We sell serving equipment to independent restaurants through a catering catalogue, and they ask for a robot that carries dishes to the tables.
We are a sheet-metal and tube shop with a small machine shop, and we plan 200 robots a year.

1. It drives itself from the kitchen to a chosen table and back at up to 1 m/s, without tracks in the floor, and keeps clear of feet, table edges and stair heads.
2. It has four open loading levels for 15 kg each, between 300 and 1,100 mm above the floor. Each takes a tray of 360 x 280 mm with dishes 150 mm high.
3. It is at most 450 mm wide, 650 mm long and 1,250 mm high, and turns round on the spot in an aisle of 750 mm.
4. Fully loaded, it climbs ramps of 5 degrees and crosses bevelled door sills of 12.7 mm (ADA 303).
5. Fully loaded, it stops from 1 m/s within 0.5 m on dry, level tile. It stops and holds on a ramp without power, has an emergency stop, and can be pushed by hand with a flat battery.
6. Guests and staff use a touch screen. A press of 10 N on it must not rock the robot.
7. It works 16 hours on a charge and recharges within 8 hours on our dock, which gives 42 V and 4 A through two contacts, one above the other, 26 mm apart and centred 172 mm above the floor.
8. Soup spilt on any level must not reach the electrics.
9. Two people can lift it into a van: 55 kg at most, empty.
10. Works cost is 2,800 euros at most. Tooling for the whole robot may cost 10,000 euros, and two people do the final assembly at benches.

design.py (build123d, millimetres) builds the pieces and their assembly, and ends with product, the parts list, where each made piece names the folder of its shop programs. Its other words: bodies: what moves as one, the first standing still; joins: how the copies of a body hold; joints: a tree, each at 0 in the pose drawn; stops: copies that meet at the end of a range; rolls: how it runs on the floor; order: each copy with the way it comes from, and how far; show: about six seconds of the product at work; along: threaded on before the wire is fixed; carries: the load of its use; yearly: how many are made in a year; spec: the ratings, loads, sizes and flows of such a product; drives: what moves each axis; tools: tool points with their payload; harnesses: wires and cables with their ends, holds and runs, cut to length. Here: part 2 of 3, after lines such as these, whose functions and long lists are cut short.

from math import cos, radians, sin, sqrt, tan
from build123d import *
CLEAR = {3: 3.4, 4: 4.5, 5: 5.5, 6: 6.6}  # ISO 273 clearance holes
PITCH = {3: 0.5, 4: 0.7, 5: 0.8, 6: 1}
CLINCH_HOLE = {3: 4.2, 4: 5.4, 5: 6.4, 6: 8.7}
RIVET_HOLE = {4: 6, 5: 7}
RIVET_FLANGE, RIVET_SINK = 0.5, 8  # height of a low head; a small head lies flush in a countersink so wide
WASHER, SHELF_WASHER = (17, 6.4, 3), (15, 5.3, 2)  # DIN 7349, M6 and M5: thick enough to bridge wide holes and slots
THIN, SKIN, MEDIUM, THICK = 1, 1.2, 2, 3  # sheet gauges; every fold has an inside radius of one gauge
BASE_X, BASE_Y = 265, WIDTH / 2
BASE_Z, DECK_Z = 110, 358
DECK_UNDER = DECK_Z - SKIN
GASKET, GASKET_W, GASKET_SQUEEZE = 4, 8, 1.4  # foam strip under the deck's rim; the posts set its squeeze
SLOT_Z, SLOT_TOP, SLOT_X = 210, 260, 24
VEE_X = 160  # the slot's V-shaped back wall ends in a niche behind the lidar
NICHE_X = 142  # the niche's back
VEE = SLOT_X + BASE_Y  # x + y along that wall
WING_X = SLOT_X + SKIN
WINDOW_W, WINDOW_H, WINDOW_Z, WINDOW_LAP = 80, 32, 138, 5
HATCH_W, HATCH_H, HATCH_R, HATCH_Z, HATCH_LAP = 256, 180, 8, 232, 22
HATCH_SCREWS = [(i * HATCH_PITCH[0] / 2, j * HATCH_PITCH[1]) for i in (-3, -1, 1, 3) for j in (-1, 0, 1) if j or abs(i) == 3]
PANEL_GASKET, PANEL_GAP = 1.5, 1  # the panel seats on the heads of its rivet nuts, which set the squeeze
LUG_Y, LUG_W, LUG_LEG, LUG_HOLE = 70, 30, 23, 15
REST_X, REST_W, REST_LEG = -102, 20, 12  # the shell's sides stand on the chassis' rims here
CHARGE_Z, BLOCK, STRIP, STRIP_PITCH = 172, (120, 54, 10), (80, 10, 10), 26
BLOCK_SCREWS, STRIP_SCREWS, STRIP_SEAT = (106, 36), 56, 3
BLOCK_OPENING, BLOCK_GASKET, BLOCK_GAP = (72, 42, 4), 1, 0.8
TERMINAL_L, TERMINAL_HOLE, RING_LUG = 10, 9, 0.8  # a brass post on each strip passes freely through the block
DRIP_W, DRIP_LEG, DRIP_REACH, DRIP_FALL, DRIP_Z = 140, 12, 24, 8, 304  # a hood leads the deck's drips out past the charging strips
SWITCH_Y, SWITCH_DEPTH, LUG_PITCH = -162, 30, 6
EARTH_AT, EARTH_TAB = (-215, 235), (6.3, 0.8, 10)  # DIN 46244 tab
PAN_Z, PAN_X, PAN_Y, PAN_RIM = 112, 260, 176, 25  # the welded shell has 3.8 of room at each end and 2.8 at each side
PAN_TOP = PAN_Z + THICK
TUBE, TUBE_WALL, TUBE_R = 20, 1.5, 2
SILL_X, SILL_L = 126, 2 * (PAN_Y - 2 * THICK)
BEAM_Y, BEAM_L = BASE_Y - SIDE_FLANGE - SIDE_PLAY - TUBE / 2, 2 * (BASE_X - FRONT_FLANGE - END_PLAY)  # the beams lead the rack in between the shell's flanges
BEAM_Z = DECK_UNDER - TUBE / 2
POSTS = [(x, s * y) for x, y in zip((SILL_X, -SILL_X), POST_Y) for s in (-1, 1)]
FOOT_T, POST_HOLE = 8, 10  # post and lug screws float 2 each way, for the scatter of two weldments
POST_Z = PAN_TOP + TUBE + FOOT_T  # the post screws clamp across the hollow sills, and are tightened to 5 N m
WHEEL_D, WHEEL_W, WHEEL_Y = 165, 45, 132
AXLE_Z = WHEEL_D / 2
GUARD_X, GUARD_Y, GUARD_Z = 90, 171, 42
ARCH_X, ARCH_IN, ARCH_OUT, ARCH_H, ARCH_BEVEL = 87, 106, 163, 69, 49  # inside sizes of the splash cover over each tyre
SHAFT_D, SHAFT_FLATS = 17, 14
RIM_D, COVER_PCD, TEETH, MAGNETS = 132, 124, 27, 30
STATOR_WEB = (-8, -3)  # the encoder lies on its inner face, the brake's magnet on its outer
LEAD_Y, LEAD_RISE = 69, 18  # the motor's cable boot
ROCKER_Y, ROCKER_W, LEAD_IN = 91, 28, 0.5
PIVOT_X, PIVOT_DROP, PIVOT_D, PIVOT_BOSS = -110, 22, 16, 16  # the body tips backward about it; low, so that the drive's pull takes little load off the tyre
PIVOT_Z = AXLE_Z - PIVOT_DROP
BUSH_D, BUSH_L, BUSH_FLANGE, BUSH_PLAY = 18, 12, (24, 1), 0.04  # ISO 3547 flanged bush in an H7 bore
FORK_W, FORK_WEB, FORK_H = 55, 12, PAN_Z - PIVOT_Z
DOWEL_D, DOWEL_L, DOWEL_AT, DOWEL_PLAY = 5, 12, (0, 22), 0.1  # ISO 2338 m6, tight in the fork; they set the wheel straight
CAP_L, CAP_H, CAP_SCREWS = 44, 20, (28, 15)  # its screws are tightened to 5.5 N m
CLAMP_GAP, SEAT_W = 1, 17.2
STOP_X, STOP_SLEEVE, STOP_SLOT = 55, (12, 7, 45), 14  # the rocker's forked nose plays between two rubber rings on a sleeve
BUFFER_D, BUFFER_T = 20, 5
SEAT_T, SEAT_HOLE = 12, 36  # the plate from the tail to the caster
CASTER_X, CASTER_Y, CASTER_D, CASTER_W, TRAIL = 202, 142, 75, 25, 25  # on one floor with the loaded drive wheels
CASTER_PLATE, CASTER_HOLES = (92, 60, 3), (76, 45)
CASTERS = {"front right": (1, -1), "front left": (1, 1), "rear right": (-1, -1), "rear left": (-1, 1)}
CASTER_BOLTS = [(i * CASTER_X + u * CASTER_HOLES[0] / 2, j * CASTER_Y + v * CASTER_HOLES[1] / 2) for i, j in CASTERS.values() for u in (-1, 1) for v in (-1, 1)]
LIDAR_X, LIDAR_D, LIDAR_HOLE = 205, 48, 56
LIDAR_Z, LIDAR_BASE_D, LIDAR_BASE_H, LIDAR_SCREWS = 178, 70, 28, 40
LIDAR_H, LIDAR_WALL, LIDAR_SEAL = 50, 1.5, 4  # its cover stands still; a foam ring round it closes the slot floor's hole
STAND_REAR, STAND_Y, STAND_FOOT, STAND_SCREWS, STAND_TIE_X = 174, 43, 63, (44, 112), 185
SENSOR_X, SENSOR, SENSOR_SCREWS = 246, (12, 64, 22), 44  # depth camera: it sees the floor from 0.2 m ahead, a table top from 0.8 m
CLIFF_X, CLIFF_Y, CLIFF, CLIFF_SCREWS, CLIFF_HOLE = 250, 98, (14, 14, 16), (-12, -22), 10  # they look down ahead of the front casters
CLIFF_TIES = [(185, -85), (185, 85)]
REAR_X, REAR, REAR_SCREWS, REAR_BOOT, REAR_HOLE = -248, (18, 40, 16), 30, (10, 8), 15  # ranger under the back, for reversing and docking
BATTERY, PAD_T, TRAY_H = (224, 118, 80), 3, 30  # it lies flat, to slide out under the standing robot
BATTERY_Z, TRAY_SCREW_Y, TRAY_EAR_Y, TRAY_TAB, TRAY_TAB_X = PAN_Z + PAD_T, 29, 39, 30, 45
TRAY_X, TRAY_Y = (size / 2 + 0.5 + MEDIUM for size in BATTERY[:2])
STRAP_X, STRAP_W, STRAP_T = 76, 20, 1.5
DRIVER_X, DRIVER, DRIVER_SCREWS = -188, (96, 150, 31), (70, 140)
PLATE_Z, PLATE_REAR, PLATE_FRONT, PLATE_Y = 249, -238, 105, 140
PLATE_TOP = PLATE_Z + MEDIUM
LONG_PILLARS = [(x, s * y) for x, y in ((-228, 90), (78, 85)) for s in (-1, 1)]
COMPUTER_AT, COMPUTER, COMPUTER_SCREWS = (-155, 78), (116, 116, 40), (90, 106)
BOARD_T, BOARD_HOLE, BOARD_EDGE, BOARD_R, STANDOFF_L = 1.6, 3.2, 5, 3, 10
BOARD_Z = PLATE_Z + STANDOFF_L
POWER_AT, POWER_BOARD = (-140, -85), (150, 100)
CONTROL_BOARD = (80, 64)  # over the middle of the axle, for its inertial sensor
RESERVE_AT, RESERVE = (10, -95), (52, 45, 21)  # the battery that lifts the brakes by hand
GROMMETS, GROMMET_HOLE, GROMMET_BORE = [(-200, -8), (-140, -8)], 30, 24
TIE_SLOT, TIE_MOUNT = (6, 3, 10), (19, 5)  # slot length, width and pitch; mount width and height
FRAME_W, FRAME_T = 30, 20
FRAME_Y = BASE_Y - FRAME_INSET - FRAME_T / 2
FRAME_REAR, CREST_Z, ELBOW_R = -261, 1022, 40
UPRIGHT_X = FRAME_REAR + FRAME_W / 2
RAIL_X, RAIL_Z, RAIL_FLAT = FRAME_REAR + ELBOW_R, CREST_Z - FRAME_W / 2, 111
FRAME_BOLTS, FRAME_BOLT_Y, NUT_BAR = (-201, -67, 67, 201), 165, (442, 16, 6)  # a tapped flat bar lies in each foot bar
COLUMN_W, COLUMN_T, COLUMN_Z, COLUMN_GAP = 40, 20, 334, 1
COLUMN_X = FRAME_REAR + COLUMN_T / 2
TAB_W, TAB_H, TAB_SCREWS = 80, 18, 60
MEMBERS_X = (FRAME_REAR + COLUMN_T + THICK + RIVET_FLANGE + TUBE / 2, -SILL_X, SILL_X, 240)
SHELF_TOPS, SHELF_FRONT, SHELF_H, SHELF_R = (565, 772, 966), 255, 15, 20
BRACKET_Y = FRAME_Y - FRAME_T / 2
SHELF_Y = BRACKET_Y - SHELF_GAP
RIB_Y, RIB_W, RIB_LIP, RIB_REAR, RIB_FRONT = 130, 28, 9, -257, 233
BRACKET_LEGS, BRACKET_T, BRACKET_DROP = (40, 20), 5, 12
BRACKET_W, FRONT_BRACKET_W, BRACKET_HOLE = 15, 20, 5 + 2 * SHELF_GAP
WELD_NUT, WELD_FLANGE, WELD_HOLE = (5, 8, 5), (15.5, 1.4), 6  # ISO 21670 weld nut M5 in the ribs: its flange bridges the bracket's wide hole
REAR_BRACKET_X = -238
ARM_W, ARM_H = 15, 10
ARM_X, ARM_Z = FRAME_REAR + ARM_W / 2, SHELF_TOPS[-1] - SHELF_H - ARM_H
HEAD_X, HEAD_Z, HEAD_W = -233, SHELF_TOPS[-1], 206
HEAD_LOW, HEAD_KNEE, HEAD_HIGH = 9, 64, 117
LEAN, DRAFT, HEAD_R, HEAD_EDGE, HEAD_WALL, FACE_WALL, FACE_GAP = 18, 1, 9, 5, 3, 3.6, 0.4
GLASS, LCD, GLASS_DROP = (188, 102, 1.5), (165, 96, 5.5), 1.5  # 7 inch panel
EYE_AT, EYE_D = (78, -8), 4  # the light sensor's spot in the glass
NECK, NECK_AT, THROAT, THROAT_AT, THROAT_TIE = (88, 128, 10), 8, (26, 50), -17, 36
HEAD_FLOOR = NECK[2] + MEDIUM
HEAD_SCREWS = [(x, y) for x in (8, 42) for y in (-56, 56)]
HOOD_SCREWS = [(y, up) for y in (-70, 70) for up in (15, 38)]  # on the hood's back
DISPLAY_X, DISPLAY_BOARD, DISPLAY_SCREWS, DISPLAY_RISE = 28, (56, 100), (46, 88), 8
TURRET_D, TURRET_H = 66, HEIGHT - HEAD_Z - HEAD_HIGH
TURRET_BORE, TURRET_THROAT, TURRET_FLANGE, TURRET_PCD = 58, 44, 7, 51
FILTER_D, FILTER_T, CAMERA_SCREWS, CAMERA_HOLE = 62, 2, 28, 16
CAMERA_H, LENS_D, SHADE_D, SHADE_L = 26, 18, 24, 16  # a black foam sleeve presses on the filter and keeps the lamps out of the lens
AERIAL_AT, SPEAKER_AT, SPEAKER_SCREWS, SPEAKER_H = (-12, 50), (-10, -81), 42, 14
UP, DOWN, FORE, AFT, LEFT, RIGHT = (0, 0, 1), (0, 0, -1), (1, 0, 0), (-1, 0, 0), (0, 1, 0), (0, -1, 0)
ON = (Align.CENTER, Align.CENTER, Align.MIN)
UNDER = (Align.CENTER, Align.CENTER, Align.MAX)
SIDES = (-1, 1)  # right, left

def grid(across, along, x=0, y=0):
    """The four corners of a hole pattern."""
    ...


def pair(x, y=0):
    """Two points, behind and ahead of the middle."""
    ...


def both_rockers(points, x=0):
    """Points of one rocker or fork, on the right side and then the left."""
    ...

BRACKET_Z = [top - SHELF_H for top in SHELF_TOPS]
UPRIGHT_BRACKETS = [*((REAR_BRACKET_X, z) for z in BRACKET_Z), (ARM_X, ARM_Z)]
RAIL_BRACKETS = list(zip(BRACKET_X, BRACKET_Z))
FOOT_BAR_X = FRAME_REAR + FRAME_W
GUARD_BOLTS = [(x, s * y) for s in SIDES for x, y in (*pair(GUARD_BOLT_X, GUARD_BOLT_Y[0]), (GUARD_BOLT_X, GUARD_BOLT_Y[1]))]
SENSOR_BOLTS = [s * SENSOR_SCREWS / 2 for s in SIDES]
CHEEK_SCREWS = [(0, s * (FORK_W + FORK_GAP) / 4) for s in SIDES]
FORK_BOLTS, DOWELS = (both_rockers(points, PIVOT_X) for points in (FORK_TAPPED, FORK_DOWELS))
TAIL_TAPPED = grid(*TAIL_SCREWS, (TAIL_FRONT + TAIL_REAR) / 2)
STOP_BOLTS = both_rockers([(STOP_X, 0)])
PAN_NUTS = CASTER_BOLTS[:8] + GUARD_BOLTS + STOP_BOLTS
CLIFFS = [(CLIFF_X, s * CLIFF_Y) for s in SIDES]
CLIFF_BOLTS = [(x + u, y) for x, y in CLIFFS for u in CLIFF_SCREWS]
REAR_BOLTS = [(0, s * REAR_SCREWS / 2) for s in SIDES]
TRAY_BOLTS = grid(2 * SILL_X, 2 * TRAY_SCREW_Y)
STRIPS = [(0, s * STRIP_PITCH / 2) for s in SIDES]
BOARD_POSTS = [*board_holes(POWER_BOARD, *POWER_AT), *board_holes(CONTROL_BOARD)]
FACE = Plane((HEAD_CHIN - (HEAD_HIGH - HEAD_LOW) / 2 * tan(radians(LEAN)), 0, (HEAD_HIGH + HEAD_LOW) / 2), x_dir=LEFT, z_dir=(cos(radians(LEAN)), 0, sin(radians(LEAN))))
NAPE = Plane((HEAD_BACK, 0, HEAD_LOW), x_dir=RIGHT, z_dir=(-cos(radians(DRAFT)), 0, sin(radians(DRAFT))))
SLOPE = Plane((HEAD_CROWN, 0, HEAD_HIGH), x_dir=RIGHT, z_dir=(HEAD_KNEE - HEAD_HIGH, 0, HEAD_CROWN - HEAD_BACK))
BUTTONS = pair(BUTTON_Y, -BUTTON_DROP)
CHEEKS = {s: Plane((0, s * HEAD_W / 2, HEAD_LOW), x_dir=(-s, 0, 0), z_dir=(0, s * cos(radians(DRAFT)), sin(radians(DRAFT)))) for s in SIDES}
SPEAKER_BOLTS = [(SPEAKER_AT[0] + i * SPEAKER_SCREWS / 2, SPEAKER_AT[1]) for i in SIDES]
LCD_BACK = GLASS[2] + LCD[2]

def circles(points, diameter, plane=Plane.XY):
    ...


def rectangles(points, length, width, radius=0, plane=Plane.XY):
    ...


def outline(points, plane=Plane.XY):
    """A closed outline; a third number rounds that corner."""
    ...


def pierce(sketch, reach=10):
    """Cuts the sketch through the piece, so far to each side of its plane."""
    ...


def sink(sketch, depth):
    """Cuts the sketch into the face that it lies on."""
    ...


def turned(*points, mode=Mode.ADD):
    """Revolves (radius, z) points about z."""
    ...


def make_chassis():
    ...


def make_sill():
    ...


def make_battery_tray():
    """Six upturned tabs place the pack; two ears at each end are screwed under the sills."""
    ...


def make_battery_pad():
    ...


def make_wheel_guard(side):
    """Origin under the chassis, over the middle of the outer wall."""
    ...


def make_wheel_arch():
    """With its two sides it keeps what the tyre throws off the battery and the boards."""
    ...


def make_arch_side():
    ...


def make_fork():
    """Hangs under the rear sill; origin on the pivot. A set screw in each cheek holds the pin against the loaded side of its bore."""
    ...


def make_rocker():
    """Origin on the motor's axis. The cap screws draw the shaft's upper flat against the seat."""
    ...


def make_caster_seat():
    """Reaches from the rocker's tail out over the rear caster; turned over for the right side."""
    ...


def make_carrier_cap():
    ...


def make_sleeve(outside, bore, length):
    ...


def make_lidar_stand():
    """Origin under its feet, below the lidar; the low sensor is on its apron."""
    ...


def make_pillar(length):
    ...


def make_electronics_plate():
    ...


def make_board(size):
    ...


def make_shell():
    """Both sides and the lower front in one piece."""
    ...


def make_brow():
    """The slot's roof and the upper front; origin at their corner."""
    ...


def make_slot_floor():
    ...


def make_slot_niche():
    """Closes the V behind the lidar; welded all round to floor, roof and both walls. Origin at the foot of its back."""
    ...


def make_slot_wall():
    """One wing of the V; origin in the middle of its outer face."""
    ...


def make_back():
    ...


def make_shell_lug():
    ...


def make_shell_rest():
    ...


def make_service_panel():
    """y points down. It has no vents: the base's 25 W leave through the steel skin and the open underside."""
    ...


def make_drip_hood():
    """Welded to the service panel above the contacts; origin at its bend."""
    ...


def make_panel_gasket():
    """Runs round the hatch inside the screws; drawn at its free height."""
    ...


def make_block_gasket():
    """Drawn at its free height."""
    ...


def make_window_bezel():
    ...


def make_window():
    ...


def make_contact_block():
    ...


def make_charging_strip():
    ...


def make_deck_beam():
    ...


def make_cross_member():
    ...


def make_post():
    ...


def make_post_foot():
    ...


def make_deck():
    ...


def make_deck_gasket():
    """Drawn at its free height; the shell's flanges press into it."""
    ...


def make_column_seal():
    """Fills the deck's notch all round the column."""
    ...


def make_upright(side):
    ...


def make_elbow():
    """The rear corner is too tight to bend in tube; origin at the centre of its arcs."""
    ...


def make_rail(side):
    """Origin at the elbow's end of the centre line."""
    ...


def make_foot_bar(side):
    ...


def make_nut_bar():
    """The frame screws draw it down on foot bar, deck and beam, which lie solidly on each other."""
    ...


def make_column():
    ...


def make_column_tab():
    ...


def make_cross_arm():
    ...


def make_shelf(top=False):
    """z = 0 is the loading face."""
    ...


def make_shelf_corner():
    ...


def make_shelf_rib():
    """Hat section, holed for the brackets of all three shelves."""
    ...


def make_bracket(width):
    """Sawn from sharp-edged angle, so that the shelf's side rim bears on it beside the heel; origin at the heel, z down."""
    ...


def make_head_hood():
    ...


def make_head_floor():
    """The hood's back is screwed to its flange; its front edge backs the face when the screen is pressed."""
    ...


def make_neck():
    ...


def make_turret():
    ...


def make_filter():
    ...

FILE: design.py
# ---------------------------------------------------------------- Hub motor, bought as one unit


def make_hub_stator():
    """Shaft with its flats, laminated core, and the boot that leads the cable up (+y)."""
    shoulder, boot = ROCKER_Y + ROCKER_W / 2 - WHEEL_Y, LEAD_Y - WHEEL_Y
    inner, outer = STATOR_WEB
    with BuildPart() as stator:
        turned((0, boot), (SHAFT_D / 2, boot), (SHAFT_D / 2, -11), (10.5, -11), (10.5, inner), (26, inner), (26, -10), (33, -10), (33, 10), (26, 10), (26, outer), (10.5, outer), (10.5, 16), (SHAFT_D / 2, 16), (SHAFT_D / 2, 26), (0, 26))
        extrude(rectangles([(0, s * (SHAFT_FLATS / 2 + 2)) for s in SIDES], SHAFT_D, 4, plane=Plane.XY.offset(boot)), shoulder - boot, mode=Mode.SUBTRACT)
        with BuildSketch():
            with PolarLocations(41, TEETH):
                Rectangle(20, 4)
            with PolarLocations(51, TEETH):
                Rectangle(2, 9)
        extrude(amount=10, both=True)
        extrude(circles([(0, boot)], 12, Plane.XZ.offset(6)), -6 - LEAD_RISE)
    return stator.part


def make_hub_winding():
    with BuildPart() as winding:
        with PolarLocations(41.5, TEETH):
            Box(15, 7.6, 27)
        turned((32, 10.5), (36, 10.5), (36, 13), (32, 13))  # links between the coils
        with PolarLocations(41.5, TEETH):
            Box(16, 4, 20, mode=Mode.SUBTRACT)
    return winding.part


def make_hub_brake():
    """Magnet and lined armature, drawn released; without current its springs press the armature on the shell."""
    with BuildPart() as brake:
        turned((10.5, STATOR_WEB[1]), (25.5, STATOR_WEB[1]), (25.5, 13.8), (56, 13.8), (56, 15.8), (46, 15.8), (46, 15.3), (10.5, 15.3))
    return brake.part


def make_hub_magnets():
    with BuildPart() as ring:
        turned((55.5, -11), (58, -11), (58, 11), (55.5, 11))
        with PolarLocations(54.5, MAGNETS):
            Box(3.2, 10, 22)
    return ring.part


def make_hub_shell():
    with BuildPart() as shell:
        turned((0, 27), (15, 27), (15, 26), (17.5, 26), (17.5, 16), (58, 16), (58, -16), (RIM_D / 2, -16), (RIM_D / 2, 21), (60, 21), (56, 19), (28, 19), (21, 28.5), (0, 28.5))
        with Locations((0, 0, -16)), PolarLocations(COVER_PCD / 2, 6):
            Cylinder(2, 10, align=ON, mode=Mode.SUBTRACT)
    return shell.part


def make_hub_cover():
    with BuildPart() as cover:
        turned((14, -25), (22, -25), (28, -19.5), (RIM_D / 2, -19.5), (RIM_D / 2, -16), (22, -16), (22, -11), (17.5, -11), (17.5, -21), (14, -21))
        with PolarLocations(COVER_PCD / 2, 6):
            Hole(CLEAR[4] / 2)
    return cover.part


def make_tyre():
    r, w = WHEEL_D / 2, WHEEL_W / 2
    with BuildPart() as tyre:
        turned((RIM_D / 2, -w), (r, -w, 15), (r, w, 15), (RIM_D / 2, w))
    return tyre.part


# ---------------------------------------------------------------- Caster, bought as one unit; origin on top of its plate, trailing toward -x


def make_caster_plate():
    with BuildPart() as plate:
        extrude(rectangles([(0, 0)], *CASTER_PLATE[:2], 6), -CASTER_PLATE[2])
        pierce(circles(grid(*CASTER_HOLES), CLEAR[6]))
        turned((0, -19), (11, -19, 2), (11, -15), (6, -15), (6, -10), (24, -10, 3), (26, -3), (0, -3))  # ball race and kingpin
    return plate.part


def make_caster_fork():
    axle, heel, leg = CASTER_D / 2 - PAN_Z, -TRAIL - 23, CASTER_W / 2 + 4
    with BuildPart() as fork:
        for wall, top, mode in ((0, -10, Mode.ADD), (2.5, -15, Mode.SUBTRACT)):
            with BuildSketch(Plane.XY.offset(top)):
                with BuildLine():
                    flank = FilletPolyline((heel, leg - wall), (-TRAIL + 4, leg - wall), (-10, 24 - wall), radius=8 + wall)
                    mirror(flank, Plane.XZ)
                    ThreePointArc((-10, 24 - wall), (26 - wall, 0), (-10, wall - 24))
                    Line((heel, leg - wall), (heel, wall - leg))
                make_face()
            extrude(amount=-PAN_Z, mode=mode)
        side = [(heel, -19, 4), (heel, axle - 10, 6), (-TRAIL + 7, axle - 10, 8), (10, -38, 12), (30, -36), (30, -10), (-TRAIL, -10)]  # its heel slopes, and swings under the shell's edge
        extrude(outline(side, Plane.XZ), 30, both=True, mode=Mode.INTERSECT)
        Hole(6.1)
        extrude(circles([(-TRAIL, axle)], 8, Plane.XZ), leg + 5, both=True)
        for y in (leg, -leg - 4):
            with BuildSketch(Plane.XZ.offset(y)), Locations((-TRAIL, axle)):
                RegularPolygon(6.5, 6, rotation=30)
            extrude(amount=4)
    return fork.part


def make_caster_wheel():
    r, w = CASTER_D / 2, CASTER_W / 2
    side = [(4.05, w + 1.3), (10, w + 1.3), (12, w - 4), (21, w - 4), (23, w), (r, w, 11)]
    with BuildPart() as wheel:
        turned(*((p[0], -p[1], *p[2:]) for p in side), *side[::-1])
    return wheel.part



SOCKET = {"USB-A": (13, 6, 12), "USB-C": (9, 3.4, 6.5), "XT60": (16, 8.6, 8), "MR30": (12.1, 5.9, 6), "JST VH 2": (8.3, 8.9, 7), "JST XH 2": (7.7, 6.1, 5), "JST XH 3": (10.2, 6.1, 5),
          "JST XH 8": (22.7, 6.1, 5), "JST PH 2": (6.2, 4.9, 4.5), "JST PH 3": (8.2, 4.9, 4.5), "JST PH 4": (10.2, 4.9, 4.5), "JST PH 8": (18.2, 4.9, 4.5), "U.FL": (3.2, 3.2, 1)}
DRIVER_PORTS = {"supply": ("XT60", 0, 0), "can": ("JST XH 3", 32, 0), "right phases": ("MR30", 20, -48), "left phases": ("MR30", 20, 48), "right encoder": ("JST XH 8", -4, -48), "left encoder": ("JST XH 8", -4, 48)}
COMPUTER_PORTS = {"supply": ("JST VH 2", -36, 16), "head": ("USB-A", -12, 16), "serial": ("JST PH 3", 12, 16), "lidar": ("USB-A", 34, 10), "camera": ("USB-A", 34, 24)}
DISPLAY_PORTS = {"supply": ("JST XH 2", -14, 32), "data": ("USB-C", 2, 40), "screen": ("JST PH 8", -10, -12), "camera": ("JST PH 4", -14, 8), "speaker": ("JST PH 2", -14, -32), "aerial": ("U.FL", 4, -40)}


def add_sockets(ports, plane):
    for kind, x, y in ports.values():
        width, height, depth = SOCKET[kind]
        extrude(rectangles([(x, y)], width + 1.6, height + 1.6, plane=plane), depth)
        extrude(rectangles([(x, y)], width, height, plane=plane), depth, mode=Mode.SUBTRACT)
        if kind == "XT60":
            extrude(circles([(x + s * 3.6, y) for s in SIDES], 3.5, plane), depth - 1)


def make_battery(size):
    with BuildPart() as pack:
        Box(*size, align=ON)
        fillet(pack.edges(), 5)
    return pack.part


def make_reserve_strap():
    """A loop round the pack and through the electronics plate; origin under the plate."""
    with BuildPart() as strap:
        for t, mode in ((STRAP_T, Mode.ADD), (0, Mode.SUBTRACT)):
            y, top = RESERVE[1] / 2 + t, MEDIUM + RESERVE[2] + t
            extrude(outline([(y, -t), (y, top, 5 + t), (-y, top, 5 + t), (-y, -t)], Plane.YZ), STRAP_W / 2, both=True, mode=mode)
    return strap.part


def make_battery_strap():
    """A loop round pack and tray; origin under the tray."""
    height = MEDIUM + PAD_T + BATTERY[2]
    with BuildPart() as strap:
        for t, mode in ((STRAP_T, Mode.ADD), (0, Mode.SUBTRACT)):
            y, edge = BATTERY[1] / 2 + t, TRAY_Y - 2 * MEDIUM + t
            half = [(edge, -t), (edge, MEDIUM), (y, MEDIUM + 2 * PAD_T), (y, height + t, 5 + t)]
            extrude(outline(half + [(-p[0], *p[1:]) for p in half[::-1]], Plane.YZ), STRAP_W / 2, both=True, mode=mode)
    return strap.part


def make_driver():
    with BuildPart() as driver:
        extrude(rectangles([(0, 0)], *DRIVER[:2], 3), 3)
        extrude(rectangles([(0, 0)], DRIVER[0], DRIVER[1] - 22, 3), DRIVER[2])
        pierce(circles(grid(*DRIVER_SCREWS), CLEAR[3]))
        add_sockets(DRIVER_PORTS, Plane.XY.offset(DRIVER[2]))
    return driver.part


def make_computer():
    with BuildPart() as computer:
        extrude(rectangles([(0, 0)], *COMPUTER[:2], 3), 2)
        extrude(rectangles([(0, 0)], COMPUTER[0], COMPUTER[1] - 22, 3), COMPUTER[2])
        sink(rectangles([(0, 8 * k) for k in range(-5, 6)], COMPUTER[0], 5, plane=Plane.XY.offset(COMPUTER[2])), 9)  # cooling fins
        pierce(circles(grid(*COMPUTER_SCREWS), CLEAR[4]))
        add_sockets(COMPUTER_PORTS, Plane.YZ.offset(COMPUTER[0] / 2))
    return computer.part


def make_lidar_base():
    with BuildPart() as base:
        turned((0, 0), (LIDAR_BASE_D / 2, 0), (LIDAR_BASE_D / 2, LIDAR_BASE_H), (8, LIDAR_BASE_H), (8, LIDAR_BASE_H + 12), (0, LIDAR_BASE_H + 12))
        extrude(circles(grid(LIDAR_SCREWS, LIDAR_SCREWS), 3), 8, mode=Mode.SUBTRACT)
    return base.part


def make_lidar_cover():
    r, inner, ceiling = LIDAR_D / 2, LIDAR_D / 2 - LIDAR_WALL, LIDAR_H - LIDAR_WALL
    with BuildPart() as cover:
        turned((inner, 0), (r, 0), (r, LIDAR_H, 2), (0, LIDAR_H), (0, ceiling), (inner, ceiling))
    return cover.part


def make_lidar_head():
    r, height = LIDAR_D / 2 - 2 * LIDAR_WALL, LIDAR_H - 2 * LIDAR_WALL
    with BuildPart() as head:
        turned((0, 12), (8.05, 12), (8.05, 1), (r, 1), (r, height, 2), (0, height))
        extrude(circles([(s * 8, 26) for s in SIDES], 11, Plane.YZ.offset(6 - r)), -6, mode=Mode.SUBTRACT)  # lenses
    return head.part


def make_cliff_sensor():
    """Origin on the chassis, under its eye."""
    with BuildPart() as sensor:
        extrude(rectangles([(0, 0)], *CLIFF[:2], 2), CLIFF[2])
        extrude(rectangles([(CLIFF_SCREWS[1] / 2, 0)], CLIFF[0] - CLIFF_SCREWS[1], CLIFF[1], 2), 3)
        pierce(circles([(x, 0) for x in CLIFF_SCREWS], CLEAR[3]))
        extrude(circles([(0, 0)], 8), 1, mode=Mode.SUBTRACT)
    return sensor.part


def make_rear_sensor():
    """Origin under the chassis; its lead goes up through a boot."""
    with BuildPart() as sensor:
        extrude(rectangles([(0, 0)], *REAR[:2], 2), -REAR[2])
        Cylinder(REAR_BOOT[0] / 2, REAR_BOOT[1], align=ON)
        sink(circles(REAR_BOLTS, 3), 8)
        extrude(circles(pair(5, -11), 7, Plane.YZ.offset(-REAR[0] / 2)), 1, mode=Mode.SUBTRACT)
    return sensor.part


def make_low_sensor():
    with BuildPart() as sensor:
        extrude(rectangles([(0, 0)], *SENSOR[1:], 3, Plane.YZ), SENSOR[0])
        sink(circles([(s * 9, 0) for s in SIDES], 12, Plane.YZ.offset(SENSOR[0])), 1)
        extrude(circles([(s * SENSOR_SCREWS / 2, 0) for s in SIDES], 3, Plane.YZ), 8, mode=Mode.SUBTRACT)
    return sensor.part


def make_screen():
    with BuildPart() as screen:
        extrude(rectangles([(0, 0)], *GLASS[:2], 5), -GLASS[2])
        extrude(rectangles([(0, 0)], *LCD[:2]), -LCD_BACK)
        sink(circles([EYE_AT], EYE_D), 0.5)
    return screen.part


def make_display_board():
    with BuildPart() as board:
        extrude(rectangles([(0, 0)], *DISPLAY_BOARD, BOARD_R), BOARD_T)
        pierce(circles(grid(*DISPLAY_SCREWS), BOARD_HOLE))
        extrude(rectangles([(15, -14), (15, 14)], 16, 16), BOARD_T + 2)
        add_sockets(DISPLAY_PORTS, Plane.XY.offset(BOARD_T))
    return board.part


def make_camera():
    with BuildPart() as camera:
        turned((0, 0), (20, 0), (20, CAMERA_H), (LENS_D / 2, CAMERA_H), (LENS_D / 2, 38, 2), (0, 38))
        with Locations((0, 0, CAMERA_H)), PolarLocations(15, 8):
            Cylinder(2.5, 6, align=ON)  # infrared lamps
        extrude(circles([(0, s * CAMERA_SCREWS / 2) for s in SIDES], 3), 8, mode=Mode.SUBTRACT)
    return camera.part


def make_speaker():
    with BuildPart() as speaker:
        extrude(rectangles([(0, 0)], SPEAKER_SCREWS + 8, 32, 6), 2)
        turned((0, 2), (15, 2), (10, 8), (10, SPEAKER_H), (0, SPEAKER_H))
        pierce(circles([(s * SPEAKER_SCREWS / 2, 0) for s in SIDES], CLEAR[3]))
    return speaker.part


def make_aerial():
    with BuildPart() as aerial:
        extrude(rectangles([(0, 0)], 40, 12, 1), 1)
    return aerial.part


def make_panel_switch(mushroom=False):
    """z = 0 is the panel's face; four 2.8 mm tabs behind."""
    knob = [(10, 0), (10, 5), (6, 5), (6, 11), (15, 11, 1), (15, 20, 6), (0, 20)] if mushroom else [(9.5, 0), (9.5, 1), (8, 2), (6, 2), (6, 3.5), (0, 3.5)]
    with BuildPart() as switch:
        turned((0, -24), (7.4, -24), (7.4, -10), (8, -10), (8, 0), *knob)
        extrude(rectangles(grid(LUG_PITCH, LUG_PITCH), 2.8, 0.5), -SWITCH_DEPTH)
    return switch.part


def make_grommet():
    r, bore = GROMMET_HOLE / 2, GROMMET_BORE / 2
    with BuildPart() as grommet:
        turned((bore, -2, 1), (r + 2, -2, 1), (r + 2, 0), (r, 0), (r, MEDIUM), (r + 2, MEDIUM), (r + 2, MEDIUM + 2, 1), (bore, MEDIUM + 2, 1))
    return grommet.part


def make_tie_mount():
    with BuildPart() as mount:
        extrude(rectangles([(0, 0)], TIE_MOUNT[0], TIE_MOUNT[0], 1.5), 1.5)
        extrude(rectangles([(0, 0)], 9, 7, 1), TIE_MOUNT[1])
        pierce(rectangles([(0, 2.5)], 5, 2, plane=Plane.XZ))
    return mount.part


def make_earth_tab():
    with BuildPart() as tab:
        Cylinder(4, EARTH_TAB[1], align=ON)
        Box(*EARTH_TAB, align=ON)
    return tab.part


def make_terminal_post():
    with BuildPart() as post:
        with BuildSketch():
            RegularPolygon(3.5, 6, major_radius=False)
        extrude(amount=TERMINAL_L)
        Cylinder(2, 5, align=UNDER)
        sink(circles([(0, 0)], 4, Plane.XY.offset(TERMINAL_L)), 7)
    return post.part


def make_dowel(diameter, length):
    with BuildPart() as dowel:
        Cylinder(diameter / 2, length, align=ON)
        chamfer(dowel.edges().filter_by(GeomType.CIRCLE), LEAD_IN)
    return dowel.part


def make_bush():
    """z = 0 is the back of its flange."""
    bore, (flange, t) = (PIVOT_D + BUSH_PLAY) / 2, BUSH_FLANGE
    with BuildPart() as bush:
        turned((bore, t - BUSH_L), (BUSH_D / 2, t - BUSH_L), (BUSH_D / 2, 0), (flange / 2, 0), (flange / 2, t), (bore, t))
    return bush.part


def make_set_screw(size, length):
    with BuildPart() as screw:
        Cylinder(size / 2, length, align=UNDER)
        chamfer(screw.edges().sort_by(Axis.Z)[0], size / 10)
        with BuildSketch():
            RegularPolygon(size / 4, 6, major_radius=False)
        extrude(amount=-size / 2, mode=Mode.SUBTRACT)
    return screw.part


def make_screw(size, length, button=False):
    """ISO 4762, or ISO 7380 with a button head."""
    across = ({3: 5.7, 4: 7.6, 5: 9.5} if button else {3: 5.5, 4: 7, 5: 8.5, 6: 10})[size]
    r, high, key = size / 2, size * (0.55 if button else 1), size * (0.6 if button else 0.8)
    head = [(across / 2, 0.15 * high), (0.44 * across, 0.45 * high), (0.23 * across, high)] if button else [(across / 2, 0.9 * high), (0.45 * across, high)]
    with BuildPart() as screw:
        turned((0, -length), (0.8 * r, -length), (r, 0.2 * r - length), (r, 0), (across / 2, 0), *head, (0, high))
        with BuildSketch(Plane.XY.offset(high)):
            RegularPolygon(key / 2, 6, major_radius=False)
        extrude(amount=-0.55 * high, mode=Mode.SUBTRACT)
    return screw.part


def make_nut(size, flats, height):
    with BuildPart() as nut:
        with BuildSketch():
            RegularPolygon(flats / 2, 6, major_radius=False)
        extrude(amount=height)
        Hole(size / 2)
    return nut.part


def make_weld_nut():
    """As welded, its three projections flat."""
    with BuildPart() as nut:
        add(make_nut(*WELD_NUT))
        Cylinder(WELD_FLANGE[0] / 2, WELD_FLANGE[1], align=ON)
        Hole(WELD_NUT[0] / 2)
    return nut.part


def make_clinch_nut(size):
    r, height, shank = *{3: (3.15, 1.5), 4: (3.95, 2), 5: (4.35, 2), 6: (5.5, 4)}[size], CLINCH_HOLE[size] / 2
    with BuildPart() as nut:
        turned((size / 2, -0.9), (shank, -0.9), (shank, 0), (r, 0), (r, height), (size / 2, height))
    return nut.part


def make_rivet_nut(size, flange=0):
    """Without a flange it has the small countersunk head."""
    r = RIVET_HOLE[size] / 2
    head = [(r, 0), (r + 1.5, 0), (r + 1.5, flange)] if flange else [(r, r - RIVET_SINK / 2), (RIVET_SINK / 2, 0)]
    with BuildPart() as nut:
        turned((size / 2, -2 * size), (r, -2 * size), *head, (size / 2, flange))
    return nut.part


# ---------------------------------------------------------------- Places


def at(x, y, z, way=UP):
    """A place whose z axis points that way; its x axis is level."""
    return Location(Plane((x, y, z), x_dir=LEFT if way[0] else FORE, z_dir=way))


def on_side(side):
    """Turns what is laid out for the left side round to this side."""
    return Rot(0, 0, 0 if side > 0 else 180)


HUBS = [on_side(-s) * at(0, -WHEEL_Y, AXLE_Z, RIGHT) for s in SIDES]
ROCKERS, PIVOTS = (both_rockers([(x, 0)]) for x in (0, PIVOT_X))
SWIVELS = [Location((i * CASTER_X, j * CASTER_Y, PAN_Z), 0 if i > 0 else 180) for i, j in CASTERS.values()]
LUGS = [on_side(i) * Pos(BASE_X - SKIN, s * LUG_Y, PAN_TOP) for i in SIDES for s in SIDES]
FRAME_FEET = [(x, s * FRAME_BOLT_Y) for s in SIDES for x in FRAME_BOLTS]
REAR_BRACKETS, FRONT_BRACKETS, BRACKETS = (
    [Pos(x, s * BRACKET_Y, z) * on_side(s) for s in SIDES for x, z in points] for points in (UPRIGHT_BRACKETS, RAIL_BRACKETS, UPRIGHT_BRACKETS + RAIL_BRACKETS))
SHELF_NUTS = [(x, s * RIB_Y, z + THIN) for front, z in RAIL_BRACKETS for s in SIDES for x in (REAR_BRACKET_X, front)]
HATCH, SWITCH = at(-BASE_X, 0, HATCH_Z, AFT), at(-BASE_X, SWITCH_Y, CHARGE_Z, AFT)
CHARGER = at(-BASE_X - PANEL_GAP - SKIN - BLOCK_GAP, 0, CHARGE_Z, AFT)
TERMINALS = [CHARGER * at(*p, BLOCK[2] - STRIP_SEAT, DOWN) for p in STRIPS]
EARTH = at(EARTH_AT[0], SKIN - BASE_Y, EARTH_AT[1], LEFT)
TAB = at(FRAME_REAR + COLUMN_T + THICK, 0, BEAM_Z, AFT)
HEAD = Pos(HEAD_X, 0, HEAD_Z)
WINGS = [Location(Plane(((WING_X + VEE_X) / 2, s * (VEE - (WING_X + VEE_X) / 2), (SLOT_Z + SLOT_TOP) / 2), x_dir=(-s, 1, 0), z_dir=(1, s, 0))) for s in SIDES]
SCREEN = HEAD * Location(FACE) * Pos(0, -GLASS_DROP)
HOOD_BACK = HEAD * Location(NAPE)
ROOF = HEAD * Pos(0, 0, HEAD_HIGH)
STOP, RELEASE = (HEAD * Location(SLOPE) * Pos(p) for p in BUTTONS)
AERIAL = HEAD * Location(CHEEKS[-1]) * at(*AERIAL_AT, -HEAD_WALL, DOWN)
SPEAKER = HEAD * Pos(*SPEAKER_AT, HEAD_FLOOR)
DISPLAY = HEAD * Pos(DISPLAY_X, 0, NECK[2] + DISPLAY_RISE)


def pattern(piece, points, z=0, place=Location(), way=UP):
    """Copies of a piece at (x, y) points of a place."""
    return [place * at(x, y, z, way) * piece for x, y in points]


def each(piece, places, shift=Location()):
    return [place * shift * piece for place in places]


if __name__ == "__main__":
    panel_nut, tie_mount, washer, buffer = make_nut(16, 19, 3), make_tie_mount(), make_sleeve(*WASHER), make_sleeve(BUFFER_D, STOP_SLEEVE[0] - 0.5, BUFFER_T)
    m3x6, m3x8, m4x8, m5x10 = make_screw(3, 6, True), make_screw(3, 8), make_screw(4, 8, True), make_screw(5, 10, True)
    m4x16, m5x12, m6x12, m6x16 = make_screw(4, 16, True), make_screw(5, 12, True), make_screw(6, 12), make_screw(6, 16)
    tab_screws = [(s * TAB_SCREWS / 2, 0) for s in SIDES]
    m5_washer, stop_z = make_sleeve(*SHELF_WASHER), PAN_Z - STOP_SLEEVE[2]
    bearings = [hub * Pos(0, 0, z) for hub in HUBS for z in (-21, 16)]
    assembly = Compound(children=[
        Pos(0, 0, PAN_Z) * make_chassis(),  # Chassis-1
        *pattern(make_sill(), [(SILL_X, 0), (-SILL_X, 0)], PAN_TOP + TUBE / 2),  # Sill
        *pattern(make_clinch_nut(6), PAN_NUTS, PAN_TOP),  # Chassis nut
        *pattern(make_clinch_nut(5), TRAY_BOLTS, PAN_TOP),  # Tray nut
        Pos(0, 0, PAN_Z - MEDIUM) * make_battery_tray(),  # Battery tray-1
        *pattern(m5x10, TRAY_BOLTS, PAN_Z - MEDIUM, way=DOWN),  # Tray screw
        Pos(0, 0, PAN_Z) * make_battery_pad(),  # Battery pad-1
        Pos(0, 0, BATTERY_Z) * make_battery(BATTERY),  # Battery-1
        *pattern(make_battery_strap(), [(i * STRAP_X, 0) for i in SIDES], PAN_Z - MEDIUM),  # Battery strap

        *each(make_caster_plate(), SWIVELS),  # Caster plate
        *each(make_caster_fork(), SWIVELS),  # Caster fork
        *each(make_caster_wheel(), SWIVELS, at(-TRAIL, 0, CASTER_D / 2 - PAN_Z, LEFT)),  # Caster wheel
        *pattern(m6x12, CASTER_BOLTS, PAN_Z - CASTER_PLATE[2], way=DOWN),  # Caster screw

        Pos(0, -GUARD_Y, PAN_Z) * make_wheel_guard(-1),  # Right wheel guard-1
        Pos(0, GUARD_Y, PAN_Z) * make_wheel_guard(1),  # Left wheel guard-1
        *pattern(m6x16, GUARD_BOLTS, PAN_Z - MEDIUM, way=DOWN),  # Guard screw
        *pattern(make_wheel_arch(), [(0, s * (ARCH_IN + ARCH_OUT) / 2) for s in SIDES], PAN_TOP),  # Wheel arch
        *pattern(make_arch_side(), [(0, s * y) for s in SIDES for y in (ARCH_IN - THIN / 2, ARCH_OUT + THIN / 2)], PAN_TOP),  # Arch side
        *pattern(make_fork(), PIVOTS, PIVOT_Z),  # Pivot fork
        *pattern(make_dowel(DOWEL_D, DOWEL_L), DOWELS, PAN_TOP - DOWEL_L),  # Fork dowel
        *each(m6x16, [Pos(x, y, PAN_TOP + (TUBE_WALL if x == -SILL_X else 0)) for x, y in FORK_BOLTS]),  # Fork screw
        *each(make_dowel(PIVOT_D, FORK_W), [at(x, y - FORK_W / 2, PIVOT_Z, LEFT) for x, y in PIVOTS]),  # Pivot pin
        *pattern(make_set_screw(5, 8), both_rockers(CHEEK_SCREWS, PIVOT_X), PIVOT_Z - PIVOT_BOSS, way=DOWN),  # Pin screw

        *pattern(make_rocker(), ROCKERS, AXLE_Z),  # Rocker
        *each(make_bush(), [at(x, y + s * ROCKER_W / 2, PIVOT_Z, (0, s, 0)) for x, y in PIVOTS for s in SIDES]),  # Bush
        *pattern(make_carrier_cap(), ROCKERS, AXLE_Z),  # Carrier cap
        *pattern(make_screw(5, 30), both_rockers(grid(*CAP_SCREWS)), AXLE_Z - CLAMP_GAP / 2 - CAP_H, way=DOWN),  # Cap screw
        *each(make_caster_seat(), [at(0, s * ROCKER_Y, PAN_Z + SEAT_T / 2, (0, 0, s)) for s in SIDES]),  # Caster seat
        *pattern(make_screw(5, 20), both_rockers(TAIL_TAPPED), PAN_Z + SEAT_T),  # Tail screw
        *pattern(make_sleeve(*STOP_SLEEVE), STOP_BOLTS, stop_z),  # Stop sleeve
        *pattern(buffer, STOP_BOLTS, PAN_Z - BUFFER_T),  # Bump stop
        *pattern(buffer, STOP_BOLTS, stop_z),  # Droop stop
        *pattern(washer, STOP_BOLTS, stop_z, way=DOWN),  # Droop washer
        *pattern(make_screw(6, 55), STOP_BOLTS, stop_z - WASHER[2], way=DOWN),  # Droop screw

        *each(make_hub_stator(), HUBS),  # Hub stator
        *each(make_hub_winding(), HUBS),  # Hub winding
        *each(make_hub_brake(), HUBS),  # Hub brake
        *each(make_sleeve(50, 28, -BOARD_T), HUBS, Pos(0, 0, STATOR_WEB[0])),  # Hub encoder
        *each(make_sleeve(23, SHAFT_D, 10), bearings),  # Hub bearing inner
        *each(make_sleeve(35, 23.1, 10), bearings),  # Hub bearing outer
        *each(make_sleeve(28, SHAFT_D + 0.1, 3.5), HUBS, Pos(0, 0, -25)),  # Hub seal
        *each(make_hub_magnets(), HUBS),  # Hub magnets
        *each(make_hub_shell(), HUBS),  # Hub rotor
        *each(make_hub_cover(), HUBS),  # Hub cover
        *each(make_screw(4, 10, True), [hub * p for hub in HUBS for p in PolarLocations(COVER_PCD / 2, 6)], at(0, 0, -19.5, DOWN)),  # Hub screw
        *each(make_tyre(), HUBS),  # Tyre

        Pos(SENSOR_X, 0, WINDOW_Z) * make_low_sensor(),  # Low sensor-1
        *each(m3x8, [at(SENSOR_X - MEDIUM, y, WINDOW_Z, AFT) for y in SENSOR_BOLTS]),  # Sensor screw
        Pos(LIDAR_X, 0, PAN_Z - MEDIUM) * make_lidar_stand(),  # Lidar stand-1
        at(STAND_TIE_X, 0, LIDAR_Z - MEDIUM, DOWN) * tie_mount,  # Tie mount
        *pattern(m3x6, grid(*STAND_SCREWS, LIDAR_X), PAN_Z - MEDIUM, way=DOWN),  # Stand screw
        Pos(LIDAR_X, 0, LIDAR_Z) * make_lidar_base(),  # Lidar base-1
        Pos(LIDAR_X, 0, LIDAR_Z + LIDAR_BASE_H) * make_lidar_head(),  # Lidar head-1
        Pos(LIDAR_X, 0, LIDAR_Z + LIDAR_BASE_H) * make_lidar_cover(),  # Lidar cover-1
        Pos(LIDAR_X, 0, LIDAR_Z + LIDAR_BASE_H) * make_sleeve(LIDAR_BASE_D, LIDAR_D, LIDAR_SEAL),  # Lidar gasket-1
        *pattern(m3x8, grid(LIDAR_SCREWS, LIDAR_SCREWS, LIDAR_X), LIDAR_Z - MEDIUM, way=DOWN),  # Lidar screw
        *pattern(make_cliff_sensor(), CLIFFS, PAN_TOP),  # Cliff sensor
        *pattern(m3x8, CLIFF_BOLTS, PAN_TOP + 3),  # Cliff screw
        *pattern(tie_mount, CLIFF_TIES, PAN_TOP),  # Chassis tie mount
        Pos(REAR_X, 0, PAN_Z) * make_rear_sensor(),  # Rear sensor-1
        *pattern(m3x8, REAR_BOLTS, PAN_TOP, Pos(REAR_X, 0)),  # Ranger screw
        Pos(DRIVER_X, 0, PAN_TOP) * make_driver(),  # Servo driver-1
        *pattern(m3x8, grid(*DRIVER_SCREWS, DRIVER_X), PAN_TOP + 3),  # Driver screw

        *pattern(make_pillar(PLATE_Z - PAN_TOP), LONG_PILLARS, PAN_TOP),  # Long pillar
        *pattern(m5x12, LONG_PILLARS, PAN_Z, way=DOWN),  # Pillar screw
        Pos(0, 0, PLATE_Z) * make_electronics_plate(),  # Electronics plate-1
        *pattern(m5x10, LONG_PILLARS, PLATE_TOP),  # Plate screw
        *pattern(make_grommet(), GROMMETS, PLATE_Z),  # Grommet
        *pattern(make_sleeve(CLINCH_HOLE[3], 3, STANDOFF_L), BOARD_POSTS, PLATE_Z),  # Board standoff
        Pos(*POWER_AT, BOARD_Z) * make_board(POWER_BOARD),  # Power board-1
        Pos(0, 0, BOARD_Z) * make_board(CONTROL_BOARD),  # Control board-1
        *pattern(m3x6, BOARD_POSTS, BOARD_Z + BOARD_T),  # Board screw
        *pattern(make_clinch_nut(4), grid(*COMPUTER_SCREWS, *COMPUTER_AT), PLATE_Z, way=DOWN),  # Computer nut
        Pos(*COMPUTER_AT, PLATE_TOP) * make_computer(),  # Computer-1
        *pattern(m4x8, grid(*COMPUTER_SCREWS, *COMPUTER_AT), PLATE_TOP + 2),  # Computer screw
        Pos(*RESERVE_AT, PLATE_TOP) * make_battery(RESERVE),  # Reserve battery-1
        Pos(*RESERVE_AT, PLATE_Z) * make_reserve_strap(),  # Reserve strap-1

        Pos(0, 0, BASE_Z) * make_shell(),  # Shell-1
        Pos(BASE_X, 0, SLOT_TOP) * make_brow(),  # Brow-1
        Pos(0, 0, SLOT_Z - SKIN) * make_slot_floor(),  # Slot floor-1
        *each(make_slot_wall(), WINGS),  # Slot wall
        Pos(NICHE_X, 0, SLOT_Z) * make_slot_niche(),  # Slot niche-1
        Pos(-BASE_X, 0, BASE_Z) * make_back(),  # Back-1
        *each(make_shell_lug(), LUGS),  # Shell lug
        *each(make_clinch_nut(5), LUGS, Pos(-LUG_HOLE, 0, MEDIUM)),  # Lug nut
        *each(m5_washer, LUGS, at(-LUG_HOLE, 0, -THICK, DOWN)),  # Lug washer
        *each(m5x12, LUGS, at(-LUG_HOLE, 0, -THICK - SHELF_WASHER[2], DOWN)),  # Lug screw
        *each(make_shell_rest(), [Pos(REST_X, s * (BASE_Y - SKIN), PAN_Z + PAN_RIM) * on_side(s) for s in SIDES]),  # Shell rest
        at(BASE_X - SKIN, 0, WINDOW_Z, AFT) * make_window(),  # Window-1
        at(BASE_X - SKIN, 0, WINDOW_Z, FORE) * make_window_bezel(),  # Window bezel-1
        EARTH * make_earth_tab(),  # Earth tab-1
        HATCH * Pos(0, 0, PANEL_GAP) * make_service_panel(),  # Service panel-1
        Pos(-BASE_X - PANEL_GAP - SKIN, 0, DRIP_Z) * make_drip_hood(),  # Drip hood-1
        HATCH * Pos(0, 0, PANEL_GAP - PANEL_GASKET) * make_panel_gasket(),  # Panel gasket-1
        *pattern(make_rivet_nut(4, PANEL_GAP), HATCH_SCREWS, 0, HATCH),  # Panel nut
        *pattern(make_screw(4, 12, True), HATCH_SCREWS, PANEL_GAP + SKIN, HATCH),  # Panel screw
        CHARGER * Pos(0, 0, -BLOCK_GAP) * make_block_gasket(),  # Block gasket-1
        CHARGER * make_contact_block(),  # Contact block-1
        *pattern(m4x16, grid(*BLOCK_SCREWS), BLOCK[2], CHARGER),  # Block screw
        *pattern(make_clinch_nut(4), grid(*BLOCK_SCREWS), -BLOCK_GAP - SKIN, CHARGER, DOWN),  # Block nut
        *pattern(make_charging_strip(), STRIPS, BLOCK[2] - STRIP_SEAT, CHARGER),  # Charging strip
        *pattern(make_screw(4, 12, True), grid(STRIP_SCREWS, STRIP_PITCH), 0, CHARGER, DOWN),  # Strip screw
        *each(make_terminal_post(), TERMINALS),  # Terminal post
        *each(make_screw(4, 6, True), TERMINALS, Pos(0, 0, TERMINAL_L + RING_LUG)),  # Terminal screw
        SWITCH * make_panel_switch(),  # Main switch-1
        *each(panel_nut, [SWITCH * at(0, 0, -SKIN, DOWN), *(button * at(0, 0, -HEAD_WALL, DOWN) for button in (STOP, RELEASE))]),  # Switch nut

        *each(make_deck_beam(), [Pos(0, s * BEAM_Y, BEAM_Z) * on_side(s) for s in SIDES]),  # Deck beam
        *pattern(make_cross_member(), [(x, 0) for x in MEMBERS_X], BEAM_Z),  # Cross member
        *pattern(tie_mount, [(x, 0) for x in MEMBERS_X[:2]], DECK_UNDER - TUBE, way=DOWN),  # Tie mount
        *pattern(make_post(), POSTS, POST_Z),  # Post
        *pattern(make_post_foot(), POSTS, POST_Z - FOOT_T),  # Post foot
        *pattern(washer, POSTS, PAN_Z, way=DOWN),  # Post washer
        *pattern(make_screw(6, 35), POSTS, PAN_Z - WASHER[2], way=DOWN),  # Post screw
        Pos(0, 0, DECK_UNDER) * make_deck(),  # Deck-1
        Pos(0, 0, DECK_UNDER - GASKET) * make_deck_gasket(),  # Deck gasket-1
        Pos(0, 0, DECK_UNDER) * make_column_seal(),  # Column seal-1

        Pos(UPRIGHT_X, -FRAME_Y, DECK_Z) * make_upright(-1),  # Right upright-1
        Pos(UPRIGHT_X, FRAME_Y, DECK_Z) * make_upright(1),  # Left upright-1
        *pattern(make_elbow(), [(RAIL_X, s * FRAME_Y) for s in SIDES], CREST_Z - ELBOW_R),  # Elbow
        Pos(RAIL_X, -FRAME_Y, RAIL_Z) * make_rail(-1),  # Right rail-1
        Pos(RAIL_X, FRAME_Y, RAIL_Z) * make_rail(1),  # Left rail-1
        Pos(FOOT_BAR_X, -FRAME_Y, DECK_Z + FRAME_W / 2) * make_foot_bar(-1),  # Right foot bar-1
        Pos(FOOT_BAR_X, FRAME_Y, DECK_Z + FRAME_W / 2) * make_foot_bar(1),  # Left foot bar-1
        *each(make_nut_bar(), [at(FOOT_BAR_X, s * FRAME_Y, DECK_Z + TUBE_WALL + NUT_BAR[2] / 2, (0, 0, s)) for s in SIDES]),  # Nut bar
        *pattern(m6x12, FRAME_FEET, DECK_UNDER - TUBE_WALL, way=DOWN),  # Frame screw
        Pos(COLUMN_X, 0, COLUMN_Z) * make_column(),  # Column-1
        TAB * make_column_tab(),  # Column tab-1
        *pattern(make_rivet_nut(5, RIVET_FLANGE), tab_screws, -RIVET_FLANGE, TAB),  # Column nut
        *pattern(m5x12, tab_screws, THICK, TAB),  # Column screw
        *each(make_cross_arm(), [Pos(ARM_X, s * COLUMN_W / 2, ARM_Z + ARM_H / 2) * on_side(s) for s in SIDES]),  # Cross arm

        *each(make_bracket(BRACKET_W), REAR_BRACKETS, at(0, 0, 0, DOWN)),  # Bracket
        *each(make_bracket(FRONT_BRACKET_W), FRONT_BRACKETS, at(0, 0, 0, DOWN)),  # Front bracket
        *each(make_rivet_nut(5), BRACKETS, at(0, 0, -BRACKET_DROP, RIGHT)),  # Bracket nut
        *each(make_screw(5, 16, True), BRACKETS, at(0, -BRACKET_T, -BRACKET_DROP, RIGHT)),  # Bracket screw
        *each(m5_washer, BRACKETS, at(0, RIB_Y - BRACKET_Y, -BRACKET_T, DOWN)),  # Shelf washer
        *each(make_screw(5, 16, True), BRACKETS, at(0, RIB_Y - BRACKET_Y, -BRACKET_T - SHELF_WASHER[2], DOWN)),  # Shelf screw
        *each(make_shelf(), [Pos(0, 0, z) for z in SHELF_TOPS[:2]]),  # Shelf
        Pos(0, 0, SHELF_TOPS[2]) * make_shelf(top=True),  # Top shelf-1
        *each(make_shelf_corner(), [Location((SHELF_FRONT - SHELF_R, s * (SHELF_Y - SHELF_R), z), 0 if s > 0 else -90) for z in BRACKET_Z for s in SIDES]),  # Shelf corner
        *each(make_shelf_rib(), [Pos(0, s * RIB_Y, z) for z in BRACKET_Z for s in SIDES]),  # Shelf rib
        *each(make_weld_nut(), map(Pos, SHELF_NUTS)),  # Shelf nut

        HEAD * make_neck(),  # Neck-1
        HEAD * make_head_floor(),  # Head floor-1
        *pattern(make_clinch_nut(4), HEAD_SCREWS, HEAD_FLOOR, HEAD),  # Neck nut
        *pattern(m4x16, HEAD_SCREWS, -SKIN, HEAD, DOWN),  # Neck screw
        *pattern(make_sleeve(CLINCH_HOLE[3], 3, DISPLAY_RISE), grid(*DISPLAY_SCREWS), -DISPLAY_RISE, DISPLAY),  # Display standoff
        DISPLAY * make_display_board(),  # Display board-1
        *pattern(m3x6, grid(*DISPLAY_SCREWS), BOARD_T, DISPLAY),  # Display screw
        SPEAKER * make_speaker(),  # Speaker-1
        *pattern(make_clinch_nut(3), SPEAKER_BOLTS, NECK[2], HEAD, DOWN),  # Speaker nut
        *pattern(m3x8, SPEAKER_BOLTS, HEAD_FLOOR + 2, HEAD),  # Speaker screw
        HEAD * make_head_hood(),  # Head hood-1
        *pattern(make_clinch_nut(3), HOOD_SCREWS, -HEAD_WALL - MEDIUM, HOOD_BACK, DOWN),  # Hood nut
        *pattern(make_screw(3, 8, True), HOOD_SCREWS, 0, HOOD_BACK),  # Hood screw
        ROOF * make_turret(),  # Turret-1
        ROOF * Pos(0, 0, TURRET_H - FILTER_T) * make_filter(),  # Filter-1
        *each(m3x8, [ROOF * p for p in PolarLocations(TURRET_PCD / 2, 3)], at(0, 0, -HEAD_WALL, DOWN)),  # Turret screw
        ROOF * make_camera(),  # Ceiling camera-1
        ROOF * Pos(0, 0, CAMERA_H) * make_sleeve(SHADE_D, LENS_D, SHADE_L),  # Lens shade-1
        *pattern(m3x8, [(0, s * CAMERA_SCREWS / 2) for s in SIDES], -HEAD_WALL, ROOF, DOWN),  # Camera screw
        STOP * make_panel_switch(mushroom=True),  # Stop button-1
        RELEASE * make_panel_switch(),  # Release button-1
        AERIAL * make_aerial(),  # Aerial-1
        SCREEN * make_screen(),  # Screen-1
    ])


# ---------------------------------------------------------------- Pieces

WHITE, BLACK, ZINC = "#f7f7f9 paint", "black paint", "zinc steel"
DC01, S235, AL6061, AL5052 = "steel DC01", "mild steel S235", "aluminium 6061-T6", "aluminium 5052-H32"
MADE = [
    (S235, BLACK, ["Chassis", "Sill"]),
    (DC01, BLACK, ["Battery tray", "Lidar stand", "Wheel arch", "Arch side"]),
    (S235, "#2b2b2b paint", ["Right wheel guard", "Left wheel guard"]),
    (DC01, WHITE, ["Shell", "Brow", "Slot floor", "Slot wall", "Slot niche", "Back", "Shell lug", "Shell rest", "Service panel", "Drip hood", "Deck", "Shelf", "Top shelf", "Shelf corner", "Shelf rib"]),
    (S235, WHITE, ["Deck beam", "Cross member", "Post", "Post foot", "Right upright", "Left upright", "Elbow", "Right rail", "Left rail", "Right foot bar", "Left foot bar", "Nut bar", "Column", "Column tab", "Cross arm"]),
    (AL6061, "aluminium", ["Pivot fork", "Rocker", "Carrier cap", "Caster seat", "Stop sleeve", "Long pillar", "Bracket", "Front bracket"]),
    (AL6061, WHITE, ["Turret"]),
    (AL5052, "aluminium", ["Electronics plate", "Head floor"]),
    ("ABS", "#f7f7f9 plastic", ["Head hood"]),
    ("acetal (POM)", "white plastic", ["Neck"]),
    ("acrylic", "#141414 plastic", ["Window", "Filter"]),  # black to the eye, clear to infrared
    ("acrylic", "black plastic", ["Window bezel"]),
    ("acetal (POM)", "black plastic", ["Contact block"]),
    ("brass C360", "nickel", ["Charging strip"]),
    ("foam", "black foam", ["Battery pad", "Lidar gasket"]),  # closed-cell
    ("rubber EPDM", "black rubber", ["Block gasket"]),
    ("FR4", "green plastic", ["Power board", "Control board"]),
]
STANDARD = {  # these screws, in metal threads without a locknut, go in with medium threadlocker
    "ISO4762 M3x8": ["Sensor screw", "Lidar screw", "Cliff screw", "Ranger screw", "Driver screw", "Turret screw", "Camera screw", "Speaker screw"],
    "ISO4762 M5x20": ["Tail screw"],
    "ISO4762 M5x30": ["Cap screw"],
    "ISO4762 M6x12": ["Caster screw", "Frame screw"],
    "ISO4762 M6x16": ["Guard screw", "Fork screw"],
    "ISO4762 M6x35": ["Post screw"],
    "ISO4762 M6x55": ["Droop screw"],
    "ISO4026 M5x8": ["Pin screw"],
    "ISO7380 M3x6": ["Stand screw", "Board screw", "Display screw"],
    "ISO7380 M3x8": ["Hood screw"],
    "ISO7380 M4x8": ["Computer screw"],
    "ISO7380 M4x12": ["Strip screw", "Panel screw"],
    "ISO7380 M4x16": ["Block screw", "Neck screw"],
    "ISO7380 M5x10": ["Tray screw", "Plate screw"],
    "ISO7380 M5x12": ["Pillar screw", "Column screw", "Lug screw"],
    "ISO7380 M5x16": ["Bracket screw", "Shelf screw"],
    "ISO2338 5x12": ["Fork dowel"],
    "ISO2338 16x55": ["Pivot pin"],  # h8, a sliding fit in the fork
    "CLINCH M3": ["Speaker nut", "Hood nut"],
    "CLINCH M4": ["Computer nut", "Block nut", "Neck nut"],
    "CLINCH M5": ["Tray nut", "Lug nut"],
    "CLINCH M6": ["Chassis nut"],
    "STANDOFF M3x10": ["Board standoff"],
    "STANDOFF M3x8": ["Display standoff"],
}
HUB_MOTOR = "6.5 inch servo hub motor 36 V 160 W, 8 N m rated, 15 peak, with spring-applied brake 8 N m (12 V 6 W), Hall sensors, 1400 line encoder and PU tyre"
CASTER = "swivel castor 75 x 25, ball race, plate 92 x 60, 50 kg"
LIDAR = "spinning lidar 5 V 2 W, 10 Hz, with motor, fixed cover (IP65) and USB lead"


def thread(size, start, end, male=False):
    return {"male": male, "d": size, "pitch": PITCH.get(size, 1), "from": start, "to": end}


def unit(name, material, finish, grams, *threads):
    return {"bought": name, "material": material, "finish": finish, "grams": grams, **({"threads": list(threads)} if threads else {})}


def rivet_nut(size, head, flange=0):
    return unit(f"knurled rivet nut M{size}, {head} head", "steel", ZINC, size - 3, thread(size, (0, 0, flange), (0, 0, -2 * size)))


PIECES = {
    **{name: {"folder": name.lower().replace(" ", "_"), "material": material, "finish": finish} for material, finish, names in MADE for name in names},
    **{name: {"bought": size} for size, names in STANDARD.items() for name in names},
    "Hub stator": unit(HUB_MOTOR, "steel", "steel", 900),
    "Hub winding": unit(HUB_MOTOR, "copper", "copper", 390),
    "Hub brake": unit(HUB_MOTOR, "steel", "steel", 330),
    "Hub encoder": unit(HUB_MOTOR, "FR4", "green plastic", 8),
    "Hub bearing inner": unit(HUB_MOTOR, "steel", "steel", 12),
    "Hub bearing outer": unit(HUB_MOTOR, "steel", "steel", 28),
    "Hub seal": unit(HUB_MOTOR, "rubber NBR", "black rubber", 3),
    "Hub magnets": unit(HUB_MOTOR, "steel", "nickel", 280),
    "Hub rotor": unit(HUB_MOTOR, "aluminium", BLACK, 430, *(thread(4, (p.position.X, p.position.Y, -16), (p.position.X, p.position.Y, -6)) for p in PolarLocations(COVER_PCD / 2, 6))),
    "Hub cover": unit(HUB_MOTOR, "aluminium", "aluminium", 145),
    "Hub screw": unit(HUB_MOTOR, "steel", ZINC, 1.5, thread(4, (0, 0, 0), (0, 0, -10), True)),
    "Tyre": unit(HUB_MOTOR, "TPU", "black rubber", 360),
    "Caster plate": unit(CASTER, "steel", BLACK, 190),
    "Caster fork": unit(CASTER, "steel", BLACK, 200),
    "Caster wheel": unit(CASTER, "PA6", "black plastic", 110),
    "Lidar base": unit(LIDAR, "ABS", "black plastic", 110, *(thread(3, (*p, 0), (*p, 8)) for p in grid(LIDAR_SCREWS, LIDAR_SCREWS))),
    "Lidar head": unit(LIDAR, "ABS", "black plastic", 55),
    "Lidar cover": unit(LIDAR, "PC", "black plastic", 15),
    "Low sensor": unit("time-of-flight depth sensor 5 V 2 W, 100 x 75 degrees, 0.1 to 4 m, with USB lead", "ABS", "black plastic", 25, *(thread(3, (0, y, 0), (8, y, 0)) for y in SENSOR_BOLTS)),
    "Cliff sensor": unit("infrared cliff sensor 5 V 0.1 W, switches at 150 mm, with lead", "ABS", "black plastic", 5),
    "Rear sensor": unit("infrared distance sensor 5 V 0.5 W, 8 x 8 zones over 60 degrees, serial, with lead", "ABS", "black plastic", 14, *(thread(3, (*p, 0), (*p, -8)) for p in REAR_BOLTS)),
    "Battery": unit("lithium-ion battery pack 37 V 27 Ah, 10S8P, with 30 A protection board and thermistor", "PVC", "#a4a6ab plastic", 4750),
    "Battery strap": unit("hook-and-loop strap 20 x 500", "fabric", "dark grey fabric", 12),
    "Reserve battery": unit("NiMH battery pack 12 V 0.8 Ah, ten cells, with 1.5 A resettable fuse and lead", "PVC", "green plastic", 130),
    "Reserve strap": unit("hook-and-loop strap 20 x 200", "fabric", "dark grey fabric", 4),
    "Servo driver": unit("two-channel servo driver 24 to 48 V, 15 A a channel, CAN", "aluminium", BLACK, 430),
    "Computer": unit("fanless navigation computer 12 V 12 W", "aluminium", "dark grey paint", 480),
    "Screen": unit("7 inch touch display 1024 x 600 with cover glass 188 x 102 and lead", "glass", "#cdf3f8 plastic", 190),
    "Display board": unit("display computer board 12 V 6 W with WLAN and amplifier", "FR4", "green plastic", 55),
    "Ceiling camera": unit("infrared ceiling camera module 5 V 1.5 W, 120 degrees, with lead", "ABS", "black plastic", 40, *(thread(3, (0, s * CAMERA_SCREWS / 2, 0), (0, s * CAMERA_SCREWS / 2, 8)) for s in SIDES)),
    "Speaker": unit("speaker 8 ohm 2 W with lead", "ABS", "black plastic", 18),
    "Aerial": unit("self-adhesive 2.4 GHz antenna with U.FL lead", "FR4", "black plastic", 2),
    "Main switch": unit("latching push switch 16 mm, 48 V 5 A", "stainless steel", "stainless steel", 18, thread(16, (0, 0, 0), (0, 0, -10), True)),
